**Kick-off: survey hexacopter with bathymetric lidar**

River authorities, hydrographic firms and university labs map shallow water from boats, which is slow and misses the banks. They want a six-rotor aircraft from our catalogue that carries a green-laser scanner over bank and bed. Plan for 4,000 a year.

**Flight**
- Rated payload 6 kg, scanner unit included.
- At most 16 kg ready to fly with the scanner, and 16 minutes in the air with it.
- Starts from a 2 m square pad, in dry weather up to 35 °C.
- Stands 2 g vertically at full payload, in gusts and on landing.
- No removable battery above 100 Wh, so that crews can fly with them. One failed battery must leave enough power to land.

**Scanner**
- Covers at least 35° across the track.
- Runs an hour per charge, independent of the flight batteries.
- The laser has power only with a key turned and a warning lamp lit.
- Comes off the aircraft without tools.

**Handling**
- One person packs the aircraft into a 600 × 600 × 850 mm case with at most one hand tool. Scanner and landing gear may travel beside it.
- At least 200 mm between scanner and ground.
- Customers also hang turning cameras on the payload mount. In flight the landing gear must stay out of the level view from 100 mm below it.
- Existing accessories clip onto two 12 mm round rails, 155 mm apart. A free pair must remain with the scanner fitted, for 1 kg within the rated payload.

**Our shop**

We build instruments and light machinery. We have no carbon-fibre sheet or tube, and assembly is by hand, with simple jigs.

## Design

**What the brief means in newtons and watt-hours**

I budget 9.6 kg for the aircraft, 0.4 kg for mount and survey antenna and 4.2 kg for the lidar pod: 14.2 kg. With 6 kg in the mount it is 16.0 kg. The rotors lean 8° inward and 3° sideways, so each must give 16.0 × 9.81 / 6 / 0.989 = 26.5 N.

Hover with the pod is budgeted at 1,770 W. Sixteen minutes on 80% of the charge needs about 590 Wh. At 100 Wh a pack, that is six packs.

**Choices that set the layout**

| Question | Chosen | Rejected, and why |
|---|---|---|
| Rotor | 533 mm, centres 566.5 mm apart | 457 mm: ideal induced power rises 17%, and flight falls below 16 minutes. 610 mm: the packed height grows to about 833 mm, leaving 17 mm in the case |
| Packing | Arms fold down | Arms that unplug: six 44 V connectors opened on every trip |
| Energy | Six 99.9 Wh packs in three series pairs | Two packs of 300 Wh: over the limit, and one failure takes half the power |
| Landing gear | Two legs that swing up | Fixed legs: they stand in a turning camera's view |
| Scan | Spinning canted mirror | Swinging mirror: its motor must reverse at every sweep |

The packs slide in radially between two plates 43 mm apart, in the gaps between the arms.

**Rotors**

I estimate 23.5 N and 0.6 N m per propeller at 3,400 rpm, and 51 N and 1.3 N m at 5,000 rpm. The direct-drive motor is rated at 0.7 N m, with 1.4 N m peak. Hovering with 6 kg takes 0.6 × 26.5 / 23.5 = 0.68 N m, which is close to the rating. Two 688 bearings carry the shaft.

The blades fold on 4 mm shoulder screws. Their pull at peak speed is about 850 N by estimate. The neck keeps the eye's section of about 18 × 6 mm, so it sees 850 / 104 = 8 MPa. A strap ties the two screw heads together.

**An arm that thrust holds open**

The hinge lies 166 mm out and the rotor 411 mm beyond it. Peak thrust puts 51 × 0.411 = 21 N m into a stop 25 to 37 mm above the pivot, at most 840 N. The latch therefore carries only the arm's weight when the rotors stand still. A quarter turn of its knob frees the arm.

The tube is 25 × 1.5 mm. At the socket's mouth it sees 51 N × 370 mm / 614 mm³ = 31 MPa. Without carbon fibre, the frame plates and the arm, leg and rail tubes are phenolic laminate. At a modulus of 7 GPa the arm bends about 16 mm at peak thrust.

**Legs that lock past centre**

At 2 g each leg takes 157 N, which bends the strut with 157 × 144 / 614 = 37 MPa. The skid stands on cushions at its ends, so beside its tee it sees 78.5 × 220 / 296 = 58 MPa. The hip sees 27 N m, and the links are pushed with 1.5 kN between them. That would turn the crank with 8 N m, against the servo's 3.2 N m peak. So the crank stops 11° past centre against pins, which take that torque. Lifting needs about 1 N m by estimate, of 2 N m rated; the 153° stroke takes 3.8 s at 40°/s.

**Mount and pod**

Each hanger holds two rails, one above the other. The lower pair carries the mount and the upper pair stays free. The pod hangs from a plate above four rubber buffers. If the rubber tears, that plate drops onto the one below. The lower one is only 2 mm thick and must be proved in the 2 g test. A 20° bayonet turn and a thumb screw hold the pod.

Laser, receiver, scanner and inertial unit are located by dowels on one 6 mm chassis, so the buffers do not disturb their alignment. The mirror is canted 14° on a 45° axis, which swings the beam 2 × 14° × cos 45° = 20° to each side.

**Materials and processes at 4,000 a year**

| Pieces | Material | Process, and what it asks |
|---|---|---|
| Frame and mount plates; arm, leg and rail tubes | Phenolic laminate | Routed; sawn and drilled in jigs. Flat outlines, plain tubes |
| Hinge brackets, root sockets, rail hangers | A380 | Die-cast with draft; seats machined |
| Motor bases and bells, pod adapter and neck | 6061-T6 | Turned, then milled or drilled |
| Propeller hubs, straps | 6061-T6 | Blanked and stamped; hub holes cut in one set-up |
| Leg cheeks, links, pod chassis | 6061-T6 | Laser-cut; bores finished afterwards |
| Blades, motor housings, battery bays, knobs | PA6-GF30 | Moulded; tube seats bored |
| Covers, battery cases, pod shells | PC-ABS V0 | Moulded with draft |
| Mast rods, survey mast tube | 7075-T6 | Sawn |
| Pod heat sink | 6063-T6 | Extruded; constant section |
| Seals | EPDM | Die-cut |

Motor sets, servos, cells, laser, optics, navigation units and computers are bought.

**Wires through a moving hinge**

Two AWG16 wires and a signal wire loop behind each hinge and run inside the tube. They are tied to the lower plate and to the speed controller's heat plate, so the solder joints carry no pull. At 44.4 V each motor draws 6.6 A in hover with the pod; at 22.2 V it would be 13 A. A coaxial lead from the survey antenna screws on by hand at the pod's tail.

**Assembly and service**

1. Build the motors, then the arms, and screw the hinge brackets to the lower plate.
2. Fit retracts, distribution board and battery bays.
3. Stick the warning labels on the upper deck and close the frame with it; add legs, rails and mount.
4. Build the pod on its chassis and turn it into the mount.
5. Fit propellers and batteries.

Packs and pod come off by hand. Each leg has a clamp screw that takes a 2.5 mm key.

**Verdicts**

| Target | Result |
|---|---|
| 6 kg payload | To be tested: 26.5 N of an estimated 51 N a rotor |
| 16 kg ready to fly | Met: 14.2 kg |
| 16 minutes | To be tested: 599 × 0.8 / 1,770 = 0.271 h, or 16.2 minutes, with little in hand |
| 2 m pad | Met: 1.67 m across the rotors |
| 35 °C | To be tested: the laser's base may run 27 K above the air, so at 62 °C. Its maker must allow that, or its fins and the fan must grow |
| 2 g | To be tested: floating plate 19 MPa, payload rails 15 MPa, struts 37 MPa, skids 58 MPa. The laminate's grade isn't set yet and must be chosen to bear these, above all in the skids; see also the lower plate below |
| 100 Wh a battery | Met: 99.9 Wh, and 97.9 Wh in the pod |
| One battery lost | To be tested: two pairs carry 19.8 A each with the pod |
| 35° scan | Met: 40° |
| One hour of scanning | To be tested: 97.9 Wh × 0.9 / 82 W = 1.07 h, but only 0.96 h if the pack is drained to 80% like the flight packs. Either its data sheet allows 90%, or the draw has to fall to 97.9 × 0.8 = 78 W |
| Key and lamp | Met: the key lights the lamp first, and the pod's interface board feeds the laser only while the lamp draws 10 to 30 mA. A sound lamp draws about 20 mA and a dead one none, so a dead lamp stops the laser |
| Pod off without tools | Met: thumb screw, bayonet and a hand-tightened antenna lead |
| Case, one tool | Met: about 520 mm at the widest, 756 mm high |
| 200 mm under the pod | Met: 243 mm |
| Clear level view | Met: raised leg axes lie 436 to 452 mm up, the camera at 320 mm |
| Free rails, 1 kg | Load met ahead of and behind the leg retracts, which stand close beside the rails' middle: 11 MPa at 2 g, where phenolic tube bears at least 50 MPa. Fit not shown: the existing clips have to be checked against the 18 mm between upper and lower rail and the 16 mm between upper rail and lower plate |

**Trade-offs and open risks**

- The laminate lower plate is the weakest link. I estimate that at 2 mm it would give at about 60 N on a motor housing, against 51 N peak thrust. It is therefore 3 mm thick, for at least 60 × 3 / 2 = 90 N; the third millimetre weighs about 0.1 kg and takes about 0.2 minutes off the flight. The plate must be load-tested before flight.
- The survey antenna stands on the frame while the pod moves on its buffers, so their distance varies slightly.
- The blades need a spin test, above all at the pivot bore.
- A raised leg sinks if its servo loses power. It is then not locked and could fold on landing, so a spring must carry each crank past centre without the servo; its torque has to be worked out against the servo's 2 N m and the spring that already helps to lift the leg.
- A folding arm has no buffer and must be lowered by hand. If it slips it can crush a finger at its stop, so a warning label beside each knob tells the user to hold the motor housing with one hand before the other turns the knob. A label only warns, so this risk stays open: the hinge needs a brake that slows a falling arm, since a buffer at the stop would not keep a finger out, and the brake is not in the model yet.
- There is no wired stop button; a stick command stops the motors.

**Legs that a dead servo leaves loose**

Landing on locked legs is missed when a leg's servo has lost power. The crank springs against this are not yet in the model that follows, and they hold up its release.

design.py (build123d, millimetres) builds the pieces and their assembly, and ends with product, the parts list, where each made piece names the folder of its shop programs. Its other words: bodies: what moves as one, the first standing still; joins: how the copies of a body hold; joints: a tree, each at 0 in the pose drawn; stops: copies that meet at the end of a range; loops: pins that close a linkage; followers: pushed along until they touch; springs: their two ends; order: each copy with the way it comes from, and how far; show: about six seconds of the product at work; limbs: a latch, tab or flap that bends as part of its piece; yearly: how many are made in a year; spec: the ratings, loads, sizes and flows of such a product; drives: what moves each axis; tools: tool points with their payload; balances: it walks, flies, swims or balances; harnesses: wires and cables with their ends, holds and runs, cut to length. Part 1 of 5:

FILE: design.py
"""Six-rotor survey aircraft with folding arms and retracting legs, carrying a green-laser lidar pod. The nose points to -y."""

import math
from collections import defaultdict
from functools import cache

from build123d import *


def polar(radius, degrees):
    return radius * math.cos(math.radians(degrees)), radius * math.sin(math.radians(degrees))


def around(points, count=6, start=0):
    """The points, repeated about the origin."""
    return [tuple(Vector(p).rotate(Axis.Z, start + 360 / count * k))[: len(p)] for k in range(count) for p in points]


def both(half):
    """An outline that is symmetric about its first axis."""
    return [*half, *((p[0], -p[1], *p[2:]) for p in reversed(half))]


# Screws and fits. Every screw that goes into metal without a lock nut takes medium-strength thread locker.
PITCH = {2: 0.4, 2.5: 0.45, 3: 0.5, 4: 0.7, 5: 0.8}
CLEAR = {2: 2.4, 2.5: 2.9, 3: 3.4, 4: 4.5, 5: 5.5}
BUTTON_HEAD = {2.5: (4.7, 1.5, 1.5), 3: (5.7, 1.65, 2), 4: (7.6, 2.2, 2.5)}  # ISO 7380: head, height, key
CAP_HEAD = {2.5: (4.5, 2.5, 2), 3: (5.5, 3, 2.5), 4: (7, 4, 3)}  # ISO 4762
SHOULDER_HEAD = {4: (7, 3, 2), 5: (9, 4, 2.5)}
LOCK_NUT = {3: (5.5, 2.4, 4), 4: (7, 3.2, 5)}  # ISO 10511: flats, hexagon, height
TAP_RUN_OUT, PIN_PRESS, PIN_SLIP = 2.5, 2.98, 3.02  # reamed holes for 3 mm dowels
GLUE_GAP, WASHER_T, BOARD_T, DRAFT, LEAD_IN = 0.1, 0.5, 1.6, 1, 0.6
SLIGHT_DRAFT, CORE_DRAFT, CAST_STOCK = 0.6, 3, 0.25

# Arm fold
WHEELBASE, ARM_RISE, MOTOR_ROLL, FOLD = 1133, 8, 3, 102
HINGE_R, HINGE_Z, HINGE_PIN, HINGE_BOSS = 166, 508, 5, 6
BRACKET_W, BRACKET_SLOT, BRACKET_BACK, BRACKET_TOP, BRIDGE_T = 40, 29.2, -36, 37, 12
BRACKET_FEET, BRACKET_HEADS = both([(-32, 17.25), (-10, 17.25)]), both([(-30.5, 17.25), (-17, 17.25)])
SOCKET_D, SOCKET_END, SOCKET_HEEL, FORK_GAP = 28, 41, 14, 14
BRIDGE_WALL, BRACKET_WINDOW, BRACKET_WINDOW_D = 4, (-22, 13), 16
FORK_RECESS, FORK_RECESS_DEPTH = [(7, -3, 2), (12, -3, 2), (36, 11.5, 1.2), (7, 11.5, 2)], 4
TUBE_D, TUBE_WALL, TUBE_Z, TUBE_START, RIVET_X = 25, 1.5, 25, 6, 26
RIVET_D, RIVET_HEAD = 3, 6.3  # ISO 15977
CATCH_D, CATCH_L, CATCH_Z, CATCH_ROOM = 4, 14, 32, 9
KNOB_R, KNOB_NOSE, KNOB_TAIL, KNOB_W, KNOB_TOP, KNOB_LEAN, KNOB_ROUND = 143, 23.6, -12, 18, 18, 5, 3.5
KNOB_WALL, KNOB_ARCH, KNOB_SEAT, HOOK_R, HOOK_Z = 2, 7.5, 8.4, 19.05, 3.5
KNOB_TURN, KNOB_PIN_L, KNOB_PILOT, PEG_X, PEG_D = 90, 16, 4, -9, 4
HOOK_RAMP, DETENT_X, DETENT_BALL, DETENT_STROKE, PLUNGER_L = 1.5, 8, 2.5, 0.8, 9
GROMMET_D, GROMMET_T, GROMMET_Z = 18, 3, 21.5
AERIAL_X, AERIAL_OFFSET, AERIAL_Y, AERIAL_DROP, AERIAL_CAP = 164, 10, 10, 68, 28

# Motor housing, about the motor's axis with z = 0 on the tube's
MOTOR_MID = 25
MOTOR_X = (WHEELBASE / 2 - HINGE_R + (TUBE_Z + MOTOR_MID) * math.sin(math.radians(ARM_RISE))) / math.cos(math.radians(ARM_RISE))
CUP_D, CUP_LOW, CUP_TOP, CUP_WALL = 73, -10, 12, 2
GRILLE_D, GRILLE_SINK, GRILLE_SLOTS = 46, 1, 18
SLEEVE_D, SLEEVE_MOUTH, SLEEVE_SEAT, CLAMP_W, CLAMP_LOW, CLAMP_SLIT = 30.5, -88, -56, 10, -22.5, 1.6
CLAMP_SCREWS = [(-82.5, -19), (-74, -19)]
SLEEVE_RIVET_X = -68
TUBE_L = round(MOTOR_X + SLEEVE_SEAT - TUBE_START - 0.05, 1)
LAMP_W, LAMP_H = 11, 14
FOOT_CIRCLE, FOOT_SEAT = 57, -5.5
LIMITER_D, LIMITER_FLANGE, LIMITER_L = 4, 5.5, 15

# Motor, inside
BASE_Z, BASE_WEB, BASE_TOP, BASE_D, BASE_DRUM = 9, 12, 17, 68.4, 64
STATOR_D, STATOR_BORE, STATOR_Z, STATOR_H, WINDING, TEETH = 60, 21, 21, 10, 3, 24
BEARING_BORE, BEARING_D, BEARING_W, BEARING_PRESS, BEARING_TOP = 8, 16, 5, 0.01, 32  # 688
BELL_D, RING_Z, BELL_Z, BELL_TOP, RING_BORE, MAGNETS = 66, 18, 33.5, 38, 64, 28
VENT_D, VENT_CIRCLE, PHASE_X, PHASE_PITCH = 12, 42, 17, 5
JOURNAL_D, BELL_SEAT_D, SHAFT_HEAD, CLIP_GROOVE, PRELOAD_H = 7.99, 8.5, 10, 7.6, 0.6  # 8 g5, a sliding fit; DIN 471 8 x 0.8
CLIP_Z = BASE_Z + 0.1  # top of the groove; the circlip bears on the lower inner ring
ESC_D, ESC_SPACER, HEAT_PLATE_T, HEAT_PAD_T = 50, 11, 1, 0.5
ESC_CORNERS, PHASE_WINDOW, PHASE_HOLE = [(25, 10), (16.5, 18.5), (16.5, 29.4), (7, 33)], 6.6, 1.6
ESC_SCREWS = [(0, 20.5), (0, -20.5)]
ESC_LEAD_X, ESC_LEAD_Y, ESC_TIE_X = -19.5, 3.8, -30
ESC_Z = BASE_Z - ESC_SPACER - BOARD_T

# Propeller
PROP_D, PROP_PITCH, BLADE_PIVOT, ROOT_D, ROOT_T, BLADE_EDGE = 533, 178, 18, 18, 6, 0.95
HUB_T, STRAP_T, STRAP_W, STRAP_EYE, STRAP_WINDOW, BLADE_PIN = 6, 2, 14, 4.1, (20, 7), (4, 10)
HUB_CORNERS = [(*corner, 6) for corner in around([(BLADE_PIVOT + 7, -5), (BLADE_PIVOT + 7, 5), (0, 16)], 2)]
HUB_SCREWS = [(0, 10), (0, -10)]
HUB_SINK_D, HUB_SINK, ROOT_FLAT, GATE_FLAT, LAND_CROWN = 6.5, 2, 7, 0.4, 0.05
BLADE_Z = BELL_TOP + HUB_T + WASHER_T + ROOT_T / 2
# radius, leading edge, trailing edge, thickness, land at both edges, share of the full pitch angle
BLADE_ROWS = [(BLADE_PIVOT + ROOT_FLAT, ROOT_D / 2, -ROOT_D / 2, ROOT_T, ROOT_T, 0), (41, 9.5, -12, ROOT_T, 4, 0.1), (54, 11, -18, 5.4, 2, 0.45), (76, 13, -33, 3.8, BLADE_EDGE, 0.85),
              (88, 13.5, -40, 3.6, BLADE_EDGE, 0.95), (110, 13.5, -33, 3.3, BLADE_EDGE, 1), (143, 12.5, -25, 2.9, BLADE_EDGE, 1), (200, 10, -18, 2.2, BLADE_EDGE, 1), (PROP_D / 2, 6, -11, 1.4, BLADE_EDGE, 1)]
BLADE_SECTIONS, BLADE_CAMBER = 24, 0.06
BLADE_FORM = [(0, 0), (0.08, 0.55), (0.3, 1), (0.65, 0.68), (1, 0)]  # place along the chord, thickness there

# Centre frame
PLATE_T, LOWER_T = 2, 3  # the lower plate carries the arms' moment
LOWER_Z, UPPER_Z = HINGE_Z - HINGE_BOSS - LOWER_T, HINGE_Z + BRACKET_TOP
FLOOR_Z, DECK_Z = LOWER_Z + LOWER_T, UPPER_Z + PLATE_T
LABEL, LABEL_AT = (20, 14, 0.2), (141, -29)  # beside each knob, on the side that its nose leaves free
LOWER_CORNER, UPPER_CORNER = (172, 26), (154, 38)
WELL_D, TIE_R, TIE_Y, TIE_SLOT, TIE_RELIEF = 84, 119, 70, (6, 3.4), 1.5
PDB_FLAT, PDB_CORNER, PDB_POST_R, PDB_POST = 79, 72, 56, 10
PDB_Z = FLOOR_Z + PDB_POST
BUS_WINDOW_Y, ARM_PLUG_R, PLUG_PIN_R = 56, 51, 71
BUS_VOLTS, HOVER_AMPS = 44.4, 6.6
PACK_AMPS = 3 * HOVER_AMPS  # with one of the three pairs off the bus
PDB_SOCKETS = {  # what it feeds, housing, nets from pin 1 on, place, angle, on the underside
    "J20": ("flight computer", "GH 15", "+9V GND ESC1 ESC2 ESC3 ESC4 ESC5 ESC6 GND CANH CANL RC_RX RC_TX STATUS GND", (0, 45), 0, False),
    "J21": ("power module", "XH 4", "VFLIGHT GND +9V GND", (-34, 18), -90, False),
    "J22": ("left servo", "XH 3", "GND +8V4 LEG1", (28, -2.5), 90, True),
    "J23": ("right servo", "XH 3", "GND +8V4 LEG2", (-28, 2.5), -90, True),
    "J24": ("radio", "GH 6", "VRADIO GND RC_RX RC_TX CANH CANL", (0, 33), 0, True),
    "J25": ("status lamp", "GH 3", "VLAMP GND STATUS", (22, 24), 0, True),
    "J26": ("outlet", "XT30 socket", "GND VOUTLET", (-6, -22), -90, True),
}
COVER_D, COVER_H, COVER_WALL = 183, 43, 2
COVER_ROWS = [(COVER_D / 2, 0, 0), (85.5, 16.8, 32), (72.9, 29, 57), (54.8, 37.1, 73), (32.2, 41.3, 83), (8, COVER_H, 89)]  # radius, z, rise of the skin's normal
COVER_VENTS, VENT_SLOTS, VENT_STEP, VENT_RS, VENT_W, VENT_TOP = (-45, -135, 90), 5, 3.8, (79.2, 88.4), 4.2, 30
COVER_SCREWS, COVER_NOTCHES = [(x, y) for x in (62, -62) for y in (38, -32)], [(4, -1), (36, 1), (-36, 1)]  # uneven, so that the cover fits one way

# Battery, from its inner end outward
BAY_R, BATTERY_L, BATTERY_Z = 84, 119, 524.5
CASE_L, CASE_W, CASE_H, CASE_WALL, CASE_CHAMFER, RUNNER_Y, RUNNER_H = 106, 85, 38.4, 1.5, 10, 30, 1.1
CASE_RAMP = 3  # leads the pack in between the bay's floor and the upper plate
CAP_L, CAP_W, CAP_H, CAP_WALL = 18, 89, 39, 1.6
GAUGE_YS, GAUGE_SLOT, BUTTON_Y, BUTTON_D = (-26, -17, -8, 1), (2, 9), 21, 13
CELL_X, CELL_SIZE, CELL_SEAL, PACK_LEAD_Y, PACK_LEAD_Z, PACK_LEAD_HOLE = 13, (90, 71, 32.4), 10, 38.2, 10.5, 2.8
CELL_PINS = [(8 * k, -14, 2.5 if abs(k) == 3 else 0.7) for k in range(-3, 4)]  # y, z, diameter: minus, five taps, plus
THERMISTOR_PINS, PIN_PLAY = [(-14, 14, 0.7), (-11, 14, 0.7)], 0.3
CELL_PAD = (76, 64, (CASE_H - CELL_SIZE[2]) / 2 - CASE_WALL)  # the pair leaves the pouches 9% to swell
MONITOR_SIZE, GUARD_T, KEY_FLANGE, KEY_SKIRT = (83, 34), 0.8, 1, 22
CONTACT_W, CONTACT_H, BLADE_YS = 26, 10, (-9, -3, 3, 9)
BAY_L, BAY_WALL, BAY_PLAY = 100, 2, 0.4
BAY_SCREWS = both([(72, 50)])
CATCH_ROOT, CATCH_BARB, CATCH_TIP, CATCH_W, CATCH_TAB = 63, 95, 104, 30, 6
CATCH_ZS, CATCH_BITE, BARB_W, BARB_L = (0.9, 2.7), 1.8, 16, 5

# Masts
MASTS = [((22, -140), -90), (polar(112, 60), 90), (polar(112, 120), 90)]  # place, way it folds
MAST_PIVOT, MAST_D, TONGUE_T, TONGUE_R, FOOT_NECK, FOOT_THREAD, FOOT_TOP, COLLAR_LIFT = 21, 10, 4, 5, 7, 27, 40, 13
ROD_D, ROD_Z, ROD_L, TRAY_HUB, TRAY_LEAD, DISC_D, DISC_H = 5, 26, 87, 12, 6.4, 58, 12
MAST_KEY_D, MAST_KEY_X = 2, -8.5
SURVEY_X, SURVEY_BASE, SURVEY_TUBE_D, SURVEY_TUBE_Z, SURVEY_TUBE_L = 115, 50, 7, 28, 157
HELIX_D, HELIX_H, HELIX_PORT = 37, 78, (-9, -8)
HELIX_SCREWS = around([(12, 0)], 3, 45)

# Cased units: width, length, height
COMPUTER, IMU, POWER_MODULE, RADIO, STATUS_LAMP = (42, 64, 19.5), (26.5, 34, 20), (51, 34, 13.5), (68, 48, 21), (27, 27, 8)
IMU_X, POWER_MODULE_Y, RADIO_Y, STATUS_LAMP_Y = 50, -22, 92, 143
OUTLET_Y, OUTLET_DROP, OUTLET_T, OUTLET_FOOT = -118, 32, 1.5, 18
OUTLET_SCREWS = [(9, 12), (-9, 12)]
OUTLET_NOSE, OUTLET_FLANGE, OUTLET_PITCH, OUTLET_BACK = (12, 19), (16, 34, 4.5), 25, 10  # XT60E-F

# Legs: x and z from the leg's pivot
LEG_X, LEG_Z, SPLAY, RETRACT = 103, 436, 22, 70
CUSHION_D, CUSHION_L, SKID_D, SKID_L = 28, 42, 18, 550
LEG_L = (LEG_Z - CUSHION_D / 2) / math.cos(math.radians(SPLAY))
LEG_SOCKET_D, LEG_SEAT, LEG_MOUTH, LEG_LUG, LEG_CLAMP = 28.8, -42, -70, -21, (-17, -60)
TEE_SEAT, TEE_TOP, TEE_D, TEE_L, TEE_BLEND = 14, 46, 31, 68, 4
TEE_SCREW, TEE_EARS, TEE_EAR_D, TEE_NUT_Y = (22, 39), (-5, 7), 12.6, 4.5
LEVER_D, LEVER_HUB, LEVER_SEAT, LEVER_L, LEVER_T, LEVER_ANGLE = 12, 17, 9.5, 22, 4, 40
STRUT_L = round(LEG_L + LEG_SEAT - TEE_SEAT - 0.05, 1)
CHEEK_GAP, CHEEK_T = 30, 5
BLOCK_H, BLOCK_SCREWS, BLOCK_WINDOW, FLANGE_X, FLANGE_W, FLANGE_T = 9, (-11, 17), ((-6, 4), 16), 26, 42, 4
HANG = math.radians(FOLD - ARM_RISE - 90)
HEEL_R = HINGE_R - HINGE_BOSS / math.cos(HANG) - (HINGE_Z - LOWER_Z + FLANGE_T) * math.tan(HANG)  # where a folded arm's heel lands on the flange under its bracket
BLOCK_XS = (-17, HEEL_R - LEG_X)
STRUT_KEY_X, STRUT_KEY_L, STRUT_NOTCH, LEG_FORK = 11, 16, 5, -29
SERVO_XS, SERVO_ZS, SERVO_SHAFT = (9, 54), (28, 53.5), (46, 45)
SERVO_SCREWS = [(14, 34), (26, 48)]
LINK_AXLE, AXLE_D, ANCHOR_D = (-12, -35), 8, 6  # in the leg's own axes
BUSH_D, BUSH_L, BUSH_FLANGE, BUSH_FLANGE_T = 10, 5.5, 15, 1
CRANK_L, CRANK_W, CRANK_T, PAST_CENTRE, STOP_AT = 22, 14, 10, 11, 18
CRANK_Y = CHEEK_GAP / 2 + CHEEK_T + BUSH_FLANGE_T + 0.2
LINK_T, LINK_W, LINK_WASHER, CRANK_WASHER, LINK_PILOT = 5, 10, 0.8, 0.8, 4
SPRING_PIN, COLLAR_Z, COLLAR_H, COLLAR_WALL, COLLAR_EYE, COLLAR_EAR = (22, 22), -232, 9, 2.5, 22, 18.5
SPRING_WIRE, SPRING_D, SPRING_COILS = 1.2, 9, (110, 190)

# Payload mount: 12 mm rails 155 apart
RAIL_D, RAIL_GAP, RAIL_Z, RAIL_L, UPPER_RAIL_Z, UPPER_RAIL_L = 12, 155, 447, 297, 477, 281
HANGER_Y, HANGER_T, HANGER_W, HANGER_HAUNCH, HANGER_SLIT, RAIL_EYE = 130, 8, 10.5, 18, 3.2, 12.1
HANGER_SCREW_Z = (RAIL_Z + UPPER_RAIL_Z) / 2
MOUNT_Y, RAIL_CLAMP_Y, RAIL_CLAMP_SCREW = -18, 78, 10.5
DAMPERS, DAMPER_D, DAMPER_H = [(x * 52, y * 62) for x in (1, -1) for y in (1, -1)], 15, 15
DAMPER_Z = RAIL_Z - RAIL_D / 2
ADAPTER_D, ADAPTER_Z, ADAPTER_HEAD, ADAPTER_STEM, SPIGOT_D, SPIGOT_H, ADAPTER_SCREW_R = 50, 420, 23, 30, 36, 16, 10
BAYONET_ZS, BAYONET_TURN, BAYONET_R, BAYONET_ENTRY, SPIGOT_TAPER = (6, 9), 20, 10.5, (3.5, 11), 4.5

# Lidar pod: z from the underside of its chassis
POD_Z, POD_WALL, TAIL_INSET, POD_SEAM = 338, 2.5, 1.2, 0.4
# y, crown, half width at the shoulder, floor, half width at the floor, shoulder radius
SHELL_ROWS = [(-186, 20.5, 53, -70.5, 37.5, 6), (-142, 42.5, 69, -77, 46.5, 15.5), (-96, 56.5, 79, -79.5, 53, 34), (-36, 73.5, 84, -81.5, 53.5, 43), (32, 90, 88, -76, 52, 52.5), (100, 100, 89, -62, 53, 44), (140, 104, 88.5, -53.5, 54, 45)]
TAIL_ROWS = [(-186, 20, 54, -71, 38, 6), (-142, 47, 68, -77, 46, 8), (-96, 60, 78, -80, 53, 22), (-36, 62, 82, -79, 57, 32), (32, 61, 80, -73, 57, 32), (100, 58, 73, -61, 54, 26), (172, 49, 60, -42, 47, 16)]
POD_CROWN, POD_BULGE, POD_BILGE = 5, 4, 12
NOSE_AT, NOSE_LEAN, NOSE_DEPTH, NOSE_PANEL, NOSE_WALL, NOSE_SUNK = (-170, -25), 10, 20, 1.5, 2, 0.5
NOSE_LAND, NOSE_MOUTH, NOSE_FLOOR = 2.5, (47, 53, -45, 38, 6, 11), (39, 35, -34, 28, 9, 10)
TAIL_Y, TAIL_FILLET = 162, 1.5
SEAM_LINE = [(-84, 68), (-28, 38), (57, 2), (108, -42), (132, -92)]  # y, z of the yellow shell's edge
SHELL_DRAW, TAIL_DRAW = 14, 4  # their moulds open so far off y
NOSE_SLOTS, NOSE_SLOT_PITCH, NOSE_SLOT_H = 13, 5, 2.8
NOSE_GATE = (0, -141.7, -57.4)  # a pad on its back
# z, front, rear, half width
BELLY_ROWS = [(-92.5, -129, -48, 43.5), (-91, -136, -34, 46), (-88, -141, -16, 48), (-84, -145, 4, 50), (-80, -150, 24, 51.6), (-76, -156, 44, 53), (-71, -158, 69, 54.5)]
BELLY_Z, BELLY_FULL, DRAIN_YS = BELLY_ROWS[0][0], 3, (-124, -54)
RUNNER_X, RUNNER_T, RUNNER_EYE = 47, 4, [(58, -78, 1), (108, -79.5, 2), (103, -67.5, 2)]
RUNNER_ROOT = [(2, -77.5), (20, -77.6), (50, -73.1), (90, -65.3), (135, -56.3)]  # y, z where the flanks of its root would meet
NECK_Z, NECK_FLARE, NECK_WAIST, COLUMN_D, COLUMN_TOP, NECK_SCREW_R = 61.6, 68, 40, 36, 56, 12

# Inside the pod
CHASSIS_T, CHASSIS_W, CHASSIS_FRONT, COLUMN_SINK, COLUMN_TAP, SCAN_LEAD = 6, 100, -128, 2.5, 10, (-42, 54)
FRONT_POSTS, FRONT_POST, REAR_POSTS, REAR_POST = [(18, -122), (-18, -122)], -BELLY_Z - POD_WALL, [(28, 103), (-28, 103)], 60
OPTIC_Z, MIRROR_Y, MIRROR_D, MIRROR_T, MIRROR_CANT = -37, 35, 50, 3, 14  # sweeps 40 degrees across the track
SCAN_MOTOR_D, SCAN_MOTOR_FACE, SCAN_MOTOR_BACK, SCAN_SCREW_X, SCAN_FOOT, SCAN_PIN_X = 28, 14, 30, 8, (31, 30), 22
WINDOW_D, WINDOW_T, GASKET_T, BEZEL_D, BEZEL_T, BEZEL_SCREW_R, BEZEL_BOSS = 70, 3, 2, 86, 2, 39, 8.5
SCAN_PORT_D, SCAN_PORT_Z = 80, -74
GASKET_SQUEEZED = 0.8 * GASKET_T
BARREL_Y, BARREL_D, BARREL_L, LENS_D, LENS_Z, FILTER_D, FILTER_Z = -18, 42, 78, 36, 5, 20, 68
FIELD_STOP_D, FIELD_STOP_Z, COLLIMATOR_Z = 2.5, 53, 64  # 50 mrad of view
BARREL_MOUNT_T, BARREL_SCREW_X, BARREL_PIN_X, CRADLE_XS = 12, 40, 28, (-43, -24)
BARREL_MOUNT_Y = BARREL_Y - BARREL_MOUNT_T / 2
OPTICS_W, OPTICS_LOW, OPTICS_FLOOR, OPTICS_END, OPTICS_WALL = 96, -61.5, -56.7, 77, 2
WINDOW_Z = OPTICS_FLOOR - GASKET_SQUEEZED - WINDOW_T
OPTICS_SCREWS = [(x, y) for x in (44, -44) for y in (12, 67)]
LASER, LASER_AT, EXPANDER_D, PERISCOPE_Y = (24, 74, 50), (-37, -77), 16, -10
LASER_FINS, LASER_FIN_L = 7, 7
CAMERA, CAMERA_AT, CAMERA_LENS_L, CAMERA_PORT = (26, 26, 48), (33, -91), 32.5, 18
NAVIGATOR, NAVIGATOR_AT = (34, 52, 26), (0, 133)
SINK, SINK_BASE, SINK_RAIL, SINK_GAPS, SINK_FIN = (96, 84, 16), 2.5, 8, 22, 1.1
POD_COMPUTER, POD_COMPUTER_Y, COMPUTER_EAR_T, DIGITISER, DIGITISER_Y = (76, 74, 12), -84, 4, (70, 62, 10), -78
POD_COMPUTER_Z = CHASSIS_T + SINK[2]
COMPUTER_EARS = [(x * 44, y * 22) for x in (1, -1) for y in (1, -1)]
INTERFACE, INTERFACE_Y, INTERFACE_LIFT, INTERFACE_SCREWS = (70, 68), 37, 4, [(x * 30, y * 29) for x in (1, -1) for y in (1, -1)]
POD_SOCKETS = {  # what it feeds, housing, nets from pin 1 on, place, angle
    "J1": ("battery", "XT30", "GND CELLS", (-2.5, 3), 0),
    "J2": ("laser", "GH 6", "LASER LASER LASER GND GND GND", (-28, -14), 90),
    "J3": ("scanner", "GH 4", "VSENSE GND ANGLE INDEX", (-28, 14), 90),
    "J4": ("computer", "GH 13", "VPC VPC +12V +12V GND GND GND NAV_TX NAV_RX PPS ANGLE INDEX FIRE", (14, -20), 0),
    "J5": ("navigator", "GH 5", "VSENSE GND NAV_TX NAV_RX PPS", (29, 2), 90),
    "J6": ("key switch and lamp", "GH 4", "KEY ARMED EMISSION GND", (29, 17), 90),
    "J7": ("fan", "GH 2", "VFAN GND", (-19, -28), 0),
}
POD_BATTERY, POD_VOLTS, SLEEVE_L, SLEEVE_WALL, PACK_PLAY, HATCH_T, HATCH_SCREW_X = (77, 78, 39), 14.4, 36, 2, 0.4, 2, 16
PULL_TAB = ((-10, 10), (-17, -7), (0, 0.5))
PACK_Y, PACK_Z, SLEEVE_SCREWS = TAIL_Y - POD_BATTERY[1], CHASSIS_T + POD_BATTERY[2] / 2, [(45, 112), (-45, 112)]
FAN, FAN_T, FAN_PITCH, FAN_HUB, FAN_PLATE_T, FAN_PLATE_X, BAFFLE_Y, BAFFLE_T = 60, 15, 50, 26, 3, 38, -144, 5
FAN_Z = CHASSIS_T / 2
PANEL, TAIL_SCREW_X = {"Key switch": (36, -13, 12), "Emission lamp": (28, -30, 8), "Data socket": (-34, -16, 16)}, 40  # x, z, thread

X, Y, Z = Vector(1, 0, 0), Vector(0, 1, 0), Vector(0, 0, 1)
ADD, CUT, KEEP = Mode.ADD, Mode.SUBTRACT, Mode.INTERSECT
SIDES = (1, -1)


def outline(corners, plane=Plane.XY):
    """A polygon; a corner's third number is its radius."""
    area = sum(a[0] * b[1] - b[0] * a[1] for a, b in zip(corners, [*corners[1:], corners[0]]))
    with BuildSketch(plane) as sketch:
        Polygon(*(c[:2] for c in (corners if area > 0 else corners[::-1])), align=None)
        for radius in sorted({c[2] for c in corners if len(c) > 2 and c[2]}):
            vertices = sketch.vertices()
            fillet([min(vertices, key=lambda v: math.dist((v.X, v.Y), c[:2])) for c in corners if c[2:] == (radius,)], radius)
    return sketch.sketch


def oblong(xs, ys, radius=0):
    return [(xs[0], ys[0], radius), (xs[1], ys[0], radius), (xs[1], ys[1], radius), (xs[0], ys[1], radius)]


def span(width, middle=0):
    return middle - width / 2, middle + width / 2


def turn(*profile, mode=ADD):
    """Revolves (radius, z) corners about z."""
    revolve(outline(profile, Plane.XZ), Axis.Z, mode=mode)


def prism(corners, zs, draft=0, mode=ADD):
    """Extrudes an outline from the first height to the second; draft narrows it on the way."""
    if zs[1] < zs[0]:
        sketch = outline([(c[0], -c[1], *c[2:]) for c in corners], Plane((0, 0, zs[0]), X, -Z))
    else:
        sketch = outline(corners, Plane.XY.offset(zs[0]))
    extrude(sketch, abs(zs[1] - zs[0]), taper=draft, mode=mode)


def pad(xs, ys, zs, radius=0, draft=0, mode=ADD):
    prism(oblong(xs, ys, radius), zs, draft, mode)


def across(corners, width, plane=Plane.XZ, mode=ADD):
    """Extrudes an outline to both sides of its plane."""
    extrude(outline(corners, plane.offset(-width / 2)), width, mode=mode)


def boss(d, spots, way, length, draft=0, mode=ADD):
    """A round boss from each spot along way."""
    planes, tip = [Plane(spot, z_dir=way) for spot in spots], d / 2 - length * math.tan(math.radians(draft))
    add([Solid.make_cone(d / 2, tip, length, plane) if draft else Solid.make_cylinder(d / 2, length, plane) for plane in planes], mode=mode)


def drill(d, spots, way, depth, draft=0):
    boss(d, spots, way, depth, draft, CUT)


def tap(d, spots, way, depth):
    """Blind threads, with the core hole running on."""
    drill(d, spots, way, depth)
    drill(d - PITCH[d], spots, way, depth + TAP_RUN_OUT)


def lead_in(d, spots, way):
    """A chamfer at the mouth of each hole."""
    drill(d + 2 * LEAD_IN, spots, way, LEAD_IN, 45)


def level(points, z):
    return [(p[0], p[1], z) for p in points]


def hexagon(flats, zs, mode=ADD):
    prism(around([(flats / math.sqrt(3), 0)]), zs, mode=mode)


def ring(bore, d, length):
    with BuildPart() as part:
        turn(*oblong((bore / 2, d / 2), (0, length)))
    return part.part


# Standard parts


def button_screw(d, length):
    head, high, key = BUTTON_HEAD[d]
    with BuildPart() as screw:
        turn((0, -length), (0.38 * d, -length), (d / 2, 0.12 * d - length), (d / 2, 0), (head / 2, 0), (head / 2, 0.2 * high), (0.4 * head, 0.65 * high), (0.66 * key, high), (0, high))
        hexagon(key, (0.35 * high, high), CUT)
    return screw.part


def cap_screw(d, length):
    head, high, key = CAP_HEAD[d]
    with BuildPart() as screw:
        turn((0, -length), (0.38 * d, -length), (d / 2, 0.12 * d - length), (d / 2, 0), (head / 2, 0), (head / 2, 0.9 * high), (0.45 * head, high), (0, high))
        hexagon(key, (0.45 * high, high), CUT)
    return screw.part


def hexagon_screw(d, length):
    with BuildPart() as screw:
        turn((0, -length), (0.38 * d, -length), (d / 2, 0.12 * d - length), (d / 2, 0), (0, 0))
        hexagon(LOCK_NUT[d][0], (0, 0.7 * d))
    return screw.part


def low_screw(d, length):
    with BuildPart() as screw:
        turn((0, -length), (0.38 * d, -length), (d / 2, 0.12 * d - length), (d / 2, 0), (d, 0), (d, 0.7), (d - 0.2, 0.9), (0, 0.9))
        hexagon(d / 2, (-1.5, 0.9), CUT)
    return screw.part


def blind_rivet(outside):
    """As set through a sleeve of that diameter and the arm's tube, with the mandrel's end left in its swollen tail."""
    r, back = RIVET_D / 2, (TUBE_D - outside) / 2 - TUBE_WALL - 0.1
    with BuildPart() as rivet:
        turn((0, 0.4), (1, 0.4), (1, 1.3), (2.2, 1.1), (RIVET_HEAD / 2, 0.45), (RIVET_HEAD / 2, 0), (r, 0), (r, back), (2.15, back - 0.2), (2.15, back - 1.5), (r, back - 3), (1, back - 4), (0, back - 4))
    return rivet.part


def tapping_screw(d, length):
    with BuildPart() as screw:
        turn((0, -length), (0.1 * d, -length), (d / 2, 0.8 * d - length), (d / 2, 0), (0.95 * d, 0), (0.95 * d, 0.48 * d), (0.62 * d, 0.83 * d), (0, 0.83 * d))
        for xs, ys in ((span(d), span(0.2 * d)), (span(0.2 * d), span(d))):
            pad(xs, ys, (0.4 * d, d), mode=CUT)
    return screw.part


def shoulder_screw(d, length, thread):
    """The shoulder's end lies on z = 0; the thread is one size smaller."""
    (head, high, key), m = SHOULDER_HEAD[d], d - 1
    with BuildPart() as screw:
        turn((0, -thread), (0.38 * m, -thread), (m / 2, 0.12 * m - thread), (m / 2, 0), (d / 2, 0), (d / 2, length), (head / 2, length), (head / 2, length + 0.8 * high), (0.42 * head, length + high), (0, length + high))
        hexagon(key, (length + high / 2, length + high), CUT)
    return screw.part


def lock_nut(d):
    flats, body, high = LOCK_NUT[d]
    with BuildPart() as nut:
        hexagon(flats, (0, body))
        boss(0.94 * flats, [(0, 0, body)], Z, high - body, 14)
        drill(d, [(0, 0, 0)], Z, high)
    return nut.part


def panel_nut(d):
    with BuildPart() as nut:
        hexagon(d + 3, (0, 2))
        drill(d, [(0, 0, 0)], Z, 2)
    return nut.part


def dowel(d, length):
    with BuildPart() as pin:
        boss(d, [(0, 0, 0)], Z, length)
        chamfer(pin.edges().filter_by(GeomType.CIRCLE), d / 10)
    return pin.part


def bearing_ring(face, race):
    with BuildPart() as part:
        turn((face / 2, 0), (race / 2, 0), (race / 2, 1.5), (race / 2 - 0.6, 1.5), (race / 2 - 0.6, BEARING_W - 1.5), (race / 2, BEARING_W - 1.5), (race / 2, BEARING_W), (face / 2, BEARING_W))
    return part.part


def standoff(d, length, thread):
    with BuildPart() as post:
        hexagon(LOCK_NUT[d][0], (0, length))
        drill(d, [(0, 0, 0), (0, 0, length - thread)], Z, thread)
    return post.part


def cased(size, sockets=(), taps=(), radius=3):
    """A cased unit standing on z = 0, with its sockets (mouth, way out, width) and M3 threads in its top."""
    with BuildPart() as unit:
        pad(span(size[0]), span(size[1]), (0, size[2]), radius)
        chamfer(unit.edges().group_by(Axis.Z)[-1], 0.8)
        for mouth, out, width in sockets:
            extrude(outline(oblong(span(4.6), span(width)), Plane(mouth, Z, -Vector(out))), 3.2, mode=CUT)
        drill(3, level(taps, size[2]), -Z, 7)
    return unit.part


# Arm


def arm_stop(z):
    """Where the back of the raised arm's socket lies at that height."""
    return -HINGE_BOSS / math.cos(math.radians(ARM_RISE)) - z * math.tan(math.radians(ARM_RISE))


def bracket_profile():
    lean = math.tan(math.radians(CORE_DRAFT))
    return [(BRACKET_BACK, -HINGE_BOSS), (HINGE_BOSS * (1 + lean), -HINGE_BOSS), (HINGE_BOSS - 5 * lean, 5, 5), (arm_stop(18), 18, 8), (arm_stop(BRACKET_TOP), BRACKET_TOP), (BRACKET_BACK + (BRACKET_TOP + HINGE_BOSS) * lean, BRACKET_TOP)]


def bracket_room():
    """What is cored out between the cheeks and under the bridge, round the boss of knob screw and detent."""
    under, half = BRACKET_TOP - BRIDGE_T, BRACKET_SLOT / 2 - CAST_STOCK
    neck = half - (under + HINGE_BOSS) * math.tan(math.radians(DRAFT))
    with BuildPart() as room:
        pad((BRACKET_BACK - 6, arm_stop(under) - BRIDGE_WALL), span(2 * neck - 0.4), (under, BRACKET_TOP - BRIDGE_WALL), 2.5, CORE_DRAFT)
        fillet(room.edges().group_by(Axis.Z)[-1], 1.5)
        pad((KNOB_R - HINGE_R - 4.5, 0), span(9), (BRACKET_TOP - BRIDGE_WALL, under), 4, CORE_DRAFT, CUT)
        across([(half, -HINGE_BOSS), (neck, under), (-neck, under), (-half, -HINGE_BOSS)], 12 - 2 * BRACKET_BACK, Plane.YZ)
    return room.part


def bracket_window(side):
    x, z = BRACKET_WINDOW
    with BuildPart() as window:
        boss(BRACKET_WINDOW_D, [(x, side * BRACKET_W / 2, z)], -Y * side, 7, CORE_DRAFT)
    return window.part


@cache
def make_hinge_bracket(cast=False):
    """A die casting, origin on the pivot. The bridge's sloping front is the stop that thrust presses the arm against. The gap and the holes are machined."""
    holes = [(KNOB_R - HINGE_R + x, 0, BRACKET_TOP) for x in (0, DETENT_X)]
    with BuildPart() as bracket:
        across(bracket_profile(), BRACKET_W)
        add([bracket_room(), *map(bracket_window, SIDES)], mode=CUT)
        drill(3, holes, -Z, BRIDGE_T, DRAFT)
        if not cast:
            pad((BRACKET_BACK, 2 * HINGE_BOSS), span(BRACKET_SLOT), (-HINGE_BOSS, BRACKET_TOP - BRIDGE_T), mode=CUT)
            drill(HINGE_PIN + 0.03, [(0, -BRACKET_W / 2, 0)], Y, BRACKET_W)
            lead_in(HINGE_PIN + 0.03, [(0, -BRACKET_W / 2, 0)], Y)
            tap(3, level(BRACKET_FEET, -HINGE_BOSS), Z, 7)
            tap(3, level(BRACKET_HEADS, BRACKET_TOP), -Z, 7)
            drill(4, holes, -Z, BRIDGE_T)
            drill(5.1, holes[:1], -Z, KNOB_PILOT)  # carries the knob screw's shoulder
    return bracket.part


def socket_cores():
    """As cast: the tube's seat, the grommet's seat, and the fork's gap with the wires' way out."""
    roof, spread = TUBE_Z - SOCKET_D / 2, math.tan(math.radians(2 * DRAFT))
    half = lambda z: FORK_GAP / 2 + (roof - z) * spread
    with BuildPart() as seat:
        boss(TUBE_D + 2 * GLUE_GAP - 2 * CAST_STOCK, [(SOCKET_END, 0, TUBE_Z)], -X, SOCKET_END - TUBE_START, DRAFT)
    with BuildPart() as way:
        boss(GROMMET_D, [(TUBE_START, 0, GROMMET_Z)], -X, TUBE_START + HINGE_BOSS, -2 * DRAFT)
    with BuildPart() as gap:
        across([(half(-HINGE_BOSS), -HINGE_BOSS), (half(roof), roof, 0.8), (-half(roof), roof, 0.8), (-half(-HINGE_BOSS), -HINGE_BOSS)], 2 * SOCKET_END, Plane.YZ)
        pad((-3 * HINGE_BOSS, TUBE_START + 6.4), span(2 * half(-HINGE_BOSS)), (-HINGE_BOSS, GROMMET_Z), 5.5, 2 * DRAFT)
    return seat.part, way.part, gap.part


@cache
def make_root_socket(cast=False):
    """A die casting, origin on the pivot, x along the tube; its seat and holes are machined. When the arm hangs, the heel under the fork meets the rail hanger or the retract block."""
    r = SOCKET_D / 2
    with BuildPart() as socket:
        across([(-HINGE_BOSS, -HINGE_BOSS, HINGE_BOSS), (SOCKET_HEEL, -HINGE_BOSS), (SOCKET_END, TUBE_Z - r - 1), (SOCKET_END, TUBE_Z + r + 1), (-HINGE_BOSS, TUBE_Z + r + 1)], SOCKET_D + 2)
        with BuildSketch(Plane.YZ):
            SlotCenterToCenter(2 * TUBE_Z, SOCKET_D, rotation=90)
        extrude(amount=SOCKET_END + 1, both=True, mode=KEEP)
        add(list(socket_cores()), mode=CUT)
        for side in SIDES:
            extrude(outline([(x, side * z, radius) for x, z, radius in FORK_RECESS], Plane((0, side * r, 0), X, -Y * side)), FORK_RECESS_DEPTH, taper=5, mode=CUT)
        if not cast:
            drill(TUBE_D + 2 * GLUE_GAP, [(TUBE_START, 0, TUBE_Z)], X, SOCKET_END)
            lead_in(TUBE_D + 2 * GLUE_GAP, [(SOCKET_END, 0, TUBE_Z)], -X)
            drill(HINGE_PIN + 0.03, [(0, -r, 0)], Y, SOCKET_D)
            lead_in(HINGE_PIN + 0.03, [(0, -r, 0)], Y)
            drill(3.1, [(RIVET_X, -r, TUBE_Z)], Y, SOCKET_D)
            drill(CATCH_D - 0.02, [(0, 0, CATCH_Z - CATCH_ROOM)], Z, 2 * CATCH_L)
    return socket.part


@cache
def make_arm_grommet():
    """Lines the wires' way out of the socket."""
    return ring(GROMMET_D - 4, GROMMET_D, GROMMET_T)


def tip_holes():
    """Each sets the motor's roll to one side: the tube is riveted into its socket with the one or the other on top."""
    return [(Vector(0, 0, MOTOR_X + SLEEVE_RIVET_X - TUBE_START), Vector(polar(1, angle))) for angle in (180 + MOTOR_ROLL, -MOTOR_ROLL)]


@cache
def make_arm_tube():
    with BuildPart() as tube:
        add(ring(TUBE_D - 2 * TUBE_WALL, TUBE_D, TUBE_L))
        drill(3.1, [(0, -TUBE_D / 2, RIVET_X - TUBE_START)], Y, TUBE_D)
        for middle, way in tip_holes():
            drill(3.1, [middle], way, TUBE_D)
    return tube.part


@cache
def make_side_arm_tube():
    with BuildPart() as tube:
        add(make_arm_tube())
        drill(6, [(*polar(TUBE_D / 2, 45), AERIAL_X + AERIAL_OFFSET / 2 - TUBE_START)], -X - Y, TUBE_D)  # for the aerial's lead, either way up
    return tube.part


@cache
def make_detent_plunger():
    with BuildPart() as plunger:
        turn((0, -PLUNGER_L), (1.5, -PLUNGER_L), (2, 0.5 - PLUNGER_L), (2, -0.4), (1.6, 0), (0, 0))
        drill(DETENT_BALL + 0.06, [(0, 0, 0)], -Z, DETENT_BALL)
        hexagon(2, (-PLUNGER_L, 2 - PLUNGER_L), CUT)
    return plunger.part


@cache
def make_detent_ball():
    with BuildPart() as ball:
        with Locations((0, 0, DETENT_STROKE - DETENT_BALL / 2)):
            Sphere(DETENT_BALL / 2)
    return ball.part


def pin_passage(narrowed):
    """The catch pin's way under the knob. The nose's wall is the hook: a flat that bears on the pin, and a ramp on the side that comes first."""
    near, flat, half = DETENT_X + 3.2 + narrowed, HOOK_R - narrowed, KNOB_W / 2
    return [(near, -half), (flat + HOOK_RAMP, -half), (flat + HOOK_RAMP, -5.2), (flat, -0.8), (flat, half), (near, half)]


def knob_plan(inset):
    return both([(KNOB_TAIL + inset, 6.4 - inset, 5.2 - inset), (0, KNOB_W / 2 - inset, 14 - inset), (KNOB_NOSE - inset, 6.6 - inset, 5.2 - inset)])


def knob_hollow():
    with BuildPart() as hollow:
        prism(knob_plan(KNOB_WALL), (HOOK_Z, KNOB_TOP - KNOB_WALL), KNOB_LEAN)
        fillet(hollow.edges().group_by(Axis.Z)[-1], KNOB_ROUND - KNOB_WALL)
        across([(HOOK_R, HOOK_Z), (KNOB_NOSE, HOOK_Z), (KNOB_NOSE, KNOB_TOP), (HOOK_R - 0.5, KNOB_TOP)], KNOB_W, mode=CUT)
    return hollow.part


@cache
def make_latch_knob():
    """A rounded grip, hollow from below. The hook in its nose draws the catch pin of the raised arm home; there a sprung ball clicks into its notch, and holds it with about 0.2 N m."""
    land, notch, roof = 0.15, DETENT_STROKE + DETENT_BALL / 2 * (math.sqrt(2) - 1), KNOB_TOP - KNOB_WALL / 2
    with BuildPart() as knob:
        prism(knob_plan(0), (HOOK_Z, KNOB_TOP), KNOB_LEAN)
        fillet(knob.edges().group_by(Axis.Z)[-1], KNOB_ROUND)
        add(knob_hollow(), mode=CUT)
        loft([outline(pin_passage(narrowed), Plane.XY.offset(z)) for z, narrowed in ((HOOK_Z, 0), (KNOB_ARCH, 0.1))], ruled=True, mode=CUT)
        turn((0, 0), (4.8, 0), (5, KNOB_SEAT - 2.5), (6.3, KNOB_SEAT - 1), (6.5, roof), (0, roof))
        loft([outline(oblong((x, -4), span(PEG_D + wider)), Plane.XY.offset(z)) for z, x, wider in ((0.4, PEG_X - 2.2, 0.3), (HOOK_Z + 1, PEG_X - 2.3, 0.4), (roof - 0.8, PEG_X - 0.2, 0.65))], ruled=True)  # backs the peg
        boss(PEG_D, [(PEG_X, 0, 0.4)], -Z, 2.1, SLIGHT_DRAFT)  # runs in a slot of the upper plate
        pad(span(3.4, DETENT_X - 0.2), span(8), (roof, land), draft=SLIGHT_DRAFT)
        pad((4, DETENT_X), span(2), (KNOB_SEAT, 2), draft=SLIGHT_DRAFT)
        for y, reach in ((0, 2), (4.4, 3.4), (-4.4, 3.4)):  # the ball's notch, and a ramp onto each land
            across([(y - reach, notch - 2), (y + reach, notch - 2), (y, notch)], 5.4, Plane.YZ.offset(DETENT_X + 0.9), CUT)
        drill(10.8, [(0, 0, KNOB_TOP)], -Z, KNOB_TOP - KNOB_SEAT, DRAFT)
        drill(5.4, [(0, 0, KNOB_SEAT)], -Z, KNOB_SEAT, SLIGHT_DRAFT)
    return knob.part

@cache
def make_motor_housing(moulded=False):
    """Cup with a radial grille, and a slit sleeve that clamps the tube and is riveted to it. Its bore is reamed and its holes are drilled after moulding."""
    r, lean, floor = CUP_D / 2, math.tan(math.radians(DRAFT)), CUP_LOW + CUP_WALL
    feet, rim = around([(FOOT_CIRCLE / 2, 0)], 4, 45), r - CUP_TOP * lean
    with BuildPart() as housing:
        turn((0, CUP_LOW + GRILLE_SINK), (GRILLE_D / 2 - 0.5, CUP_LOW + GRILLE_SINK), (GRILLE_D / 2, CUP_LOW), (r + CUP_LOW * lean, CUP_LOW, 2.5), (r, 0), (rim, CUP_TOP - 0.4), (rim - 0.4, CUP_TOP), (0, CUP_TOP))
        neck = [(SLEEVE_MOUTH, 0), (SLEEVE_MOUTH, SLEEVE_D / 2 - 1), (SLEEVE_MOUTH + 3, SLEEVE_D / 2), (SLEEVE_SEAT + 2, SLEEVE_D / 2, 12), (-r - 5, 9.5, 8), (4 - r, 9), (4 - r, 0)]
        revolve(outline(neck), Axis.X)
        for side in SIDES:  # clamp lugs
            lug = [outline(oblong((SLEEVE_MOUTH + start, SLEEVE_MOUTH + end), (0, side * wide)), Plane.XY.offset(z)) for z, start, end, wide in ((-12, 0.6, 33, CLAMP_W / 2 + 0.02), (CLAMP_LOW, 1.2, 18, CLAMP_W / 2 - 0.08))]
            loft(lug, ruled=True)
        turn((0, floor + GRILLE_SINK), (GRILLE_D / 2, floor + GRILLE_SINK), (GRILLE_D / 2 + 1, floor), (r - CUP_WALL - 1, floor), (r - CUP_WALL - 0.3, floor + 0.7), (r - CUP_WALL + 0.05, CUP_TOP), (0, CUP_TOP), mode=CUT)
        boss(8, level(feet, floor - 0.5), Z, FOOT_SEAT + 2.3 - floor, 2)
        boss(6.7, level(feet, FOOT_SEAT), Z, BASE_Z - FOOT_SEAT, 0.6)
        for k in range(4):  # ribs tie the posts to the wall
            prism(around(oblong((FOOT_CIRCLE / 2, r - 1), span(2.2)), 1, 45 + 90 * k), (floor - 0.5, BASE_Z - 1), 0.6)
        drill(LIMITER_FLANGE + 0.4, level(feet, CUP_LOW), Z, FOOT_SEAT - CUP_LOW, DRAFT)
        drill(3, level(feet, BASE_Z), -Z, BASE_Z - FOOT_SEAT, 0.55)
        with BuildSketch(Plane.XY.offset(CUP_LOW)):
            with PolarLocations(0, GRILLE_SLOTS):
                Polygon(*both([(GRILLE_D / 2 - 2, 2), (8, 0.65)]), align=None)
        extrude(amount=CUP_WALL + GRILLE_SINK, mode=CUT)
        add(sleeve_core(), mode=CUT)
        pad((SLEEVE_MOUTH - 1, SLEEVE_SEAT - 0.5), span(CLAMP_SLIT + 0.3), (CLAMP_LOW - 0.5, -10), draft=0.7, mode=CUT)
        extrude(outline(oblong(span(LAMP_W), span(LAMP_H), 2), Plane.YZ.offset(r - 4)), 5, mode=CUT)
        if not moulded:
            drill(TUBE_D + 0.1, [(SLEEVE_MOUTH, 0, 0)], X, SLEEVE_SEAT - SLEEVE_MOUTH)
            lead_in(TUBE_D + 0.1, [(SLEEVE_MOUTH, 0, 0)], X)
            drill(3.1, [(SLEEVE_RIVET_X, 0, 0)], Z, SLEEVE_D)
            drill(LIMITER_D, level(feet, BASE_Z), -Z, BASE_Z - FOOT_SEAT)
            drill(3.2, [(x, -CLAMP_W, z) for x, z in CLAMP_SCREWS], Y, 2 * CLAMP_W)
    return housing.part


def sleeve_core():
    """The sleeve's bore as moulded, and the wires' way on into the cup."""
    with BuildPart() as core:
        revolve(outline([(SLEEVE_MOUTH, 0), (SLEEVE_MOUTH, TUBE_D / 2 - 0.1), (SLEEVE_SEAT, TUBE_D / 2 - 0.4), (SLEEVE_SEAT, TUBE_D / 2 - TUBE_WALL), (-CUP_D / 2 - 5, 7), (4 - CUP_D / 2, 6.6), (4 - CUP_D / 2, 0)]), Axis.X)
    return core.part


@cache
def make_compression_limiter():
    """Its flange lies on z = 0. It takes the motor screw's preload off the housing's post."""
    r, flange = LIMITER_D / 2 + 0.04, LIMITER_L - (BASE_Z - FOOT_SEAT)
    with BuildPart() as limiter:
        turn((1.35, flange), (LIMITER_FLANGE / 2, flange), (LIMITER_FLANGE / 2, 0), (r, 0), (r, flange - LIMITER_L + 0.4), (r - 0.1, flange - LIMITER_L), (1.35, flange - LIMITER_L))
    return limiter.part


@cache
def make_lamp_window():
    """z points out of the housing's wall."""
    with BuildPart() as window:
        pad(span(LAMP_H - 0.2), span(LAMP_W - 0.2), (0, CUP_WALL), 2)
    return window.part


def aerial_well():
    """The hollow of the blade, which takes the aerial's tang and leads its cable up to the tube."""
    mouth, top = span(16.2, AERIAL_OFFSET), -7
    with BuildPart() as well:
        loft([outline(oblong(xs, span(wide, AERIAL_Y), 0.8), Plane.XY.offset(z)) for z, xs, wide in ((-AERIAL_DROP, mouth, 4.9), (-18, span(15, AERIAL_OFFSET), 3.9), (top, (mouth[0] + 0.8, 9), 3.6))], ruled=True)
    return well.part


@cache
def make_aerial_holder():
    """Origin on the tube's axis. A ring, and a hollow blade that hangs from it; both taper from the blade's middle."""
    middle, blade = [(AERIAL_OFFSET, 0, 0)], span(20, AERIAL_OFFSET)
    with BuildPart() as holder:
        across([(-10, -4), (-10, -15), (blade[0], -26, 14), (blade[0], -AERIAL_DROP), (blade[1], -AERIAL_DROP), (blade[1], -14, 8), (12, -4)], 10, Plane.XZ.offset(-AERIAL_Y))
        prism([(x, AERIAL_Y + y) for x, y in both([(-11, 3.8), (AERIAL_OFFSET, 4.1), (blade[1] + 1, 3.95)])], (-AERIAL_DROP, 0), mode=KEEP)
        for way, length in ((-X, 20), (X, 2)):
            boss(TUBE_D + 5.4, middle, way, length, SLIGHT_DRAFT)
        for way in (-X, X):
            drill(TUBE_D + GLUE_GAP, middle, way, 20, -SLIGHT_DRAFT)
        add(aerial_well(), mode=CUT)
        extrude(outline([(AERIAL_Y - 2, -13.2), (AERIAL_Y + 2, -9.8), (AERIAL_Y + 2, -26), (AERIAL_Y - 2, -26)], Plane.YZ.offset(-10)), 10, taper=DRAFT, mode=CUT)  # cores the gusset out
    return holder.part


@cache
def make_radio_aerial():
    with BuildPart() as aerial:
        pad(span(20), span(8), (-AERIAL_CAP, 0), 2)
        fillet(aerial.edges().group_by(Axis.Z)[0], 1.5)
        pad(span(15.8), span(4.4), (0, 8), 0.8)
    return aerial.part


# Motor


@cache
def make_motor_base():
    """Both bearing seats end on shoulders; the stator sits on a step of the tube."""
    seat, tube, waist = (BEARING_D - BEARING_PRESS) / 2, STATOR_BORE / 2 - 0.02, BEARING_D / 2 - 1
    with BuildPart() as base:
        turn((seat + 0.3, BASE_Z), (BASE_D / 2, BASE_Z), (BASE_D / 2, BASE_WEB), (BASE_DRUM / 2, BASE_WEB), (BASE_DRUM / 2, BASE_TOP), (tube + 1.5, BASE_TOP), (tube + 1.5, STATOR_Z), (tube, STATOR_Z), (tube, BEARING_TOP - 0.4),
             (tube - 0.4, BEARING_TOP), (seat + 0.3, BEARING_TOP), (seat, BEARING_TOP - 0.3), (seat, BEARING_TOP - BEARING_W), (waist, BEARING_TOP - BEARING_W), (waist, BASE_Z + BEARING_W), (seat, BASE_Z + BEARING_W), (seat, BASE_Z + 0.3))
        turn(*oblong((tube + 2, FOOT_CIRCLE / 2 - 3), (BASE_WEB, BASE_TOP)), mode=CUT)
        for side in SIDES:  # way for the phase leads and for cooling air
            pad(span(7, side * PHASE_X), span(19), (BASE_Z, BASE_WEB), 3.2, mode=CUT)
        drill(2.5, level(around([(FOOT_CIRCLE / 2, 0)], 4, 45) + ESC_SCREWS, BASE_Z), Z, BASE_TOP - BASE_Z)
    return base.part


@cache
def make_stator():
    r, bore = STATOR_D / 2, STATOR_BORE / 2
    with BuildPart() as stator:
        turn((bore + 0.5, STATOR_Z), (r, STATOR_Z), (r, STATOR_Z + STATOR_H), (bore, STATOR_Z + STATOR_H), (bore, STATOR_Z + 0.5))
        with BuildSketch(Plane.XY.offset(STATOR_Z - WINDING)):
            with PolarLocations(r - 6.5, TEETH):
                Polygon(*both([(4.5, 3), (-4.5, 2)]), align=None)
        extrude(amount=STATOR_H + 2 * WINDING)
    return stator.part


@cache
def make_magnet_ring():
    with BuildPart() as rotor:
        turn(*oblong((RING_BORE / 2, BELL_D / 2), (RING_Z, BELL_Z)))
        with BuildSketch(Plane.XY.offset(STATOR_Z)):
            with PolarLocations(STATOR_D / 2 + 1.3, MAGNETS):
                Rectangle(1.8, 5.4)
        extrude(amount=STATOR_H)
    return rotor.part


@cache
def make_motor_bell():
    bore, spigot, r, web = BELL_SEAT_D / 2 - 0.015, RING_BORE / 2 - 0.02, BELL_D / 2, BELL_TOP - 2.5
    with BuildPart() as bell:
        turn((bore, BEARING_TOP + PRELOAD_H), (13, BEARING_TOP + PRELOAD_H), (13, web), (spigot - 1.5, web), (spigot - 1.5, BEARING_TOP), (spigot - 0.3, BEARING_TOP), (spigot, BEARING_TOP + 0.3),
             (spigot, BELL_Z), (r, BELL_Z), (r, BELL_TOP - 1.5), (r - 1.5, BELL_TOP), (bore, BELL_TOP))
        drill(VENT_D, level(around([(VENT_CIRCLE / 2, 0)], 8), BELL_TOP), -Z, 4)
        drill(3, level(HUB_SCREWS, BELL_TOP), -Z, BELL_TOP - BEARING_TOP)
    return bell.part


@cache
def make_motor_shaft():
    """The bell is pressed onto a seat of its own, and the journal slides through the bearings. Its head keeps the bell on and centres the propeller hub."""
    r, seat, groove, head = JOURNAL_D / 2, BELL_SEAT_D / 2, CLIP_GROOVE / 2, SHAFT_HEAD / 2 - 0.02
    with BuildPart() as shaft:
        turn((0, CLIP_Z - 2.4), (r - 0.4, CLIP_Z - 2.4), (r, CLIP_Z - 2), (r, CLIP_Z - 0.9), (groove, CLIP_Z - 0.9), (groove, CLIP_Z), (r, CLIP_Z), (r, BEARING_TOP + PRELOAD_H), (seat, BEARING_TOP + PRELOAD_H + 0.5),
             (seat, BELL_TOP), (head, BELL_TOP), (head, BELL_TOP + 1.6), (head - 0.4, BELL_TOP + 2), (0, BELL_TOP + 2))
    return shaft.part


@cache
def make_circlip():
    with BuildPart() as clip:
        with BuildSketch():
            with Locations((0, 0.3)):
                Circle(CLIP_GROOVE / 2 + 1.2)
            with Locations((2.1, -4.6), (-2.1, -4.6)):
                SlotOverall(4.2, 2.4, rotation=90)
            Circle(CLIP_GROOVE / 2, mode=CUT)
            Rectangle(1.9, 8, align=(Align.CENTER, Align.MAX), mode=CUT)
            with Locations((2.1, -5.4), (-2.1, -5.4)):
                Circle(0.6, mode=CUT)
        extrude(amount=0.8)
    return clip.part


def heat_disc(thickness):
    """The phase leads are soldered through its window."""
    with BuildPart() as disc:
        with BuildSketch():
            Circle((ESC_D - 1.5) / 2)
            with Locations((PHASE_X, 0)):
                SlotCenterToCenter(2 * PHASE_PITCH, PHASE_WINDOW, rotation=90, mode=CUT)
        extrude(amount=thickness)
        drill(CLEAR[2.5], level(ESC_SCREWS, 0), Z, thickness)
    return disc.part


@cache
def make_speed_controller():
    """Two wings reach out between the housing's posts, and carry the DC link."""
    with BuildPart() as board:
        prism(both(ESC_CORNERS + [(-x, y) for x, y in reversed(ESC_CORNERS)]), (0, BOARD_T))
        drill(2.7, level(ESC_SCREWS, 0), Z, BOARD_T)
        drill(PHASE_HOLE, [(PHASE_X, k * PHASE_PITCH, 0) for k in (-1, 0, 1)], Z, BOARD_T)
    return board.part


@cache
def make_heat_plate():
    """The arm's harness is tied to its tongue, which spares the solder joints."""
    with BuildPart() as plate:
        add(heat_disc(HEAT_PLATE_T))
        prism(both([(ESC_LEAD_X, 2.5), (ESC_TIE_X - 1.6, 2.5), (ESC_TIE_X - 1.6, 4), (ESC_TIE_X - 3.2, 4)]), (0, HEAT_PLATE_T))
    return plate.part


@cache
def make_heat_pad():
    return heat_disc(HEAT_PAD_T)


# Propeller


@cache
def make_propeller_hub():
    """Its screws are sunk, so that the blades' necks fold over them."""
    with BuildPart() as hub:
        prism(HUB_CORNERS, (0, HUB_T))
        drill(SHAFT_HEAD, [(0, 0, 0)], Z, HUB_T)
        drill(3, around([(BLADE_PIVOT, 0, 0)], 2), Z, HUB_T)
        drill(3.2, level(HUB_SCREWS, 0), Z, HUB_T)
        drill(HUB_SINK_D, level(HUB_SCREWS, HUB_T), -Z, HUB_SINK)
    return hub.part


@cache
def make_propeller_strap():
    """Ties the heads of the two blade screws together against the blades' pull."""
    with BuildPart() as strap:
        with BuildSketch():
            SlotCenterToCenter(2 * BLADE_PIVOT, STRAP_W)
            SlotOverall(*STRAP_WINDOW, mode=CUT)
        extrude(amount=STRAP_T)
        drill(STRAP_EYE, around([(BLADE_PIVOT, 0, 0)], 2), Z, STRAP_T)
    return strap.part


def pitch_slope(radius, share):
    return math.tan(share * math.atan(PROP_PITCH / (2 * math.pi * radius)))


def mean_line(radius, leading, trailing, thickness, land, share):
    """A section's arched middle, sheared to the pitch at its radius."""
    slope, chord = pitch_slope(radius, share), leading - trailing
    return [Vector(radius - BLADE_PIVOT, y := leading - chord * u, y * slope + 4 * u * (1 - u) * BLADE_CAMBER * chord * share) for u, _ in BLADE_FORM]


def aerofoil(*row):
    """A cambered section with a land at both edges, crowned for draft; at the root the lands take its whole thickness."""
    (thickness, land), middle = row[3:5], mean_line(*row)
    top, under = ([point + Y * (2 * u - 1) * LAND_CROWN * land + Z * side * (land + (thickness - land) * t) / 2 for point, (u, t) in zip(middle, BLADE_FORM)] for side in SIDES)
    steps = [0, 0.15, 0.38, 0.7, 1]
    return Wire([Edge.make_spline(top, parameters=steps), Edge.make_spline([top[-1], middle[-1], under[-1]]),
                 Edge.make_spline(under[::-1], parameters=[1 - s for s in steps[::-1]]), Edge.make_spline([under[0], middle[0], top[0]])])


def blade_stations():
    """The blade's rows at even steps."""
    root, tip, stations = BLADE_ROWS[0][0], BLADE_ROWS[-1][0], []
    for k in range(BLADE_SECTIONS):
        radius = root + (tip - root) * k / (BLADE_SECTIONS - 1)
        inner, outer = next(pair for pair in zip(BLADE_ROWS, BLADE_ROWS[1:]) if radius <= pair[1][0])
        stations.append([a + (b - a) * (radius - inner[0]) / (outer[0] - inner[0]) for a, b in zip(inner, outer)])
    return stations
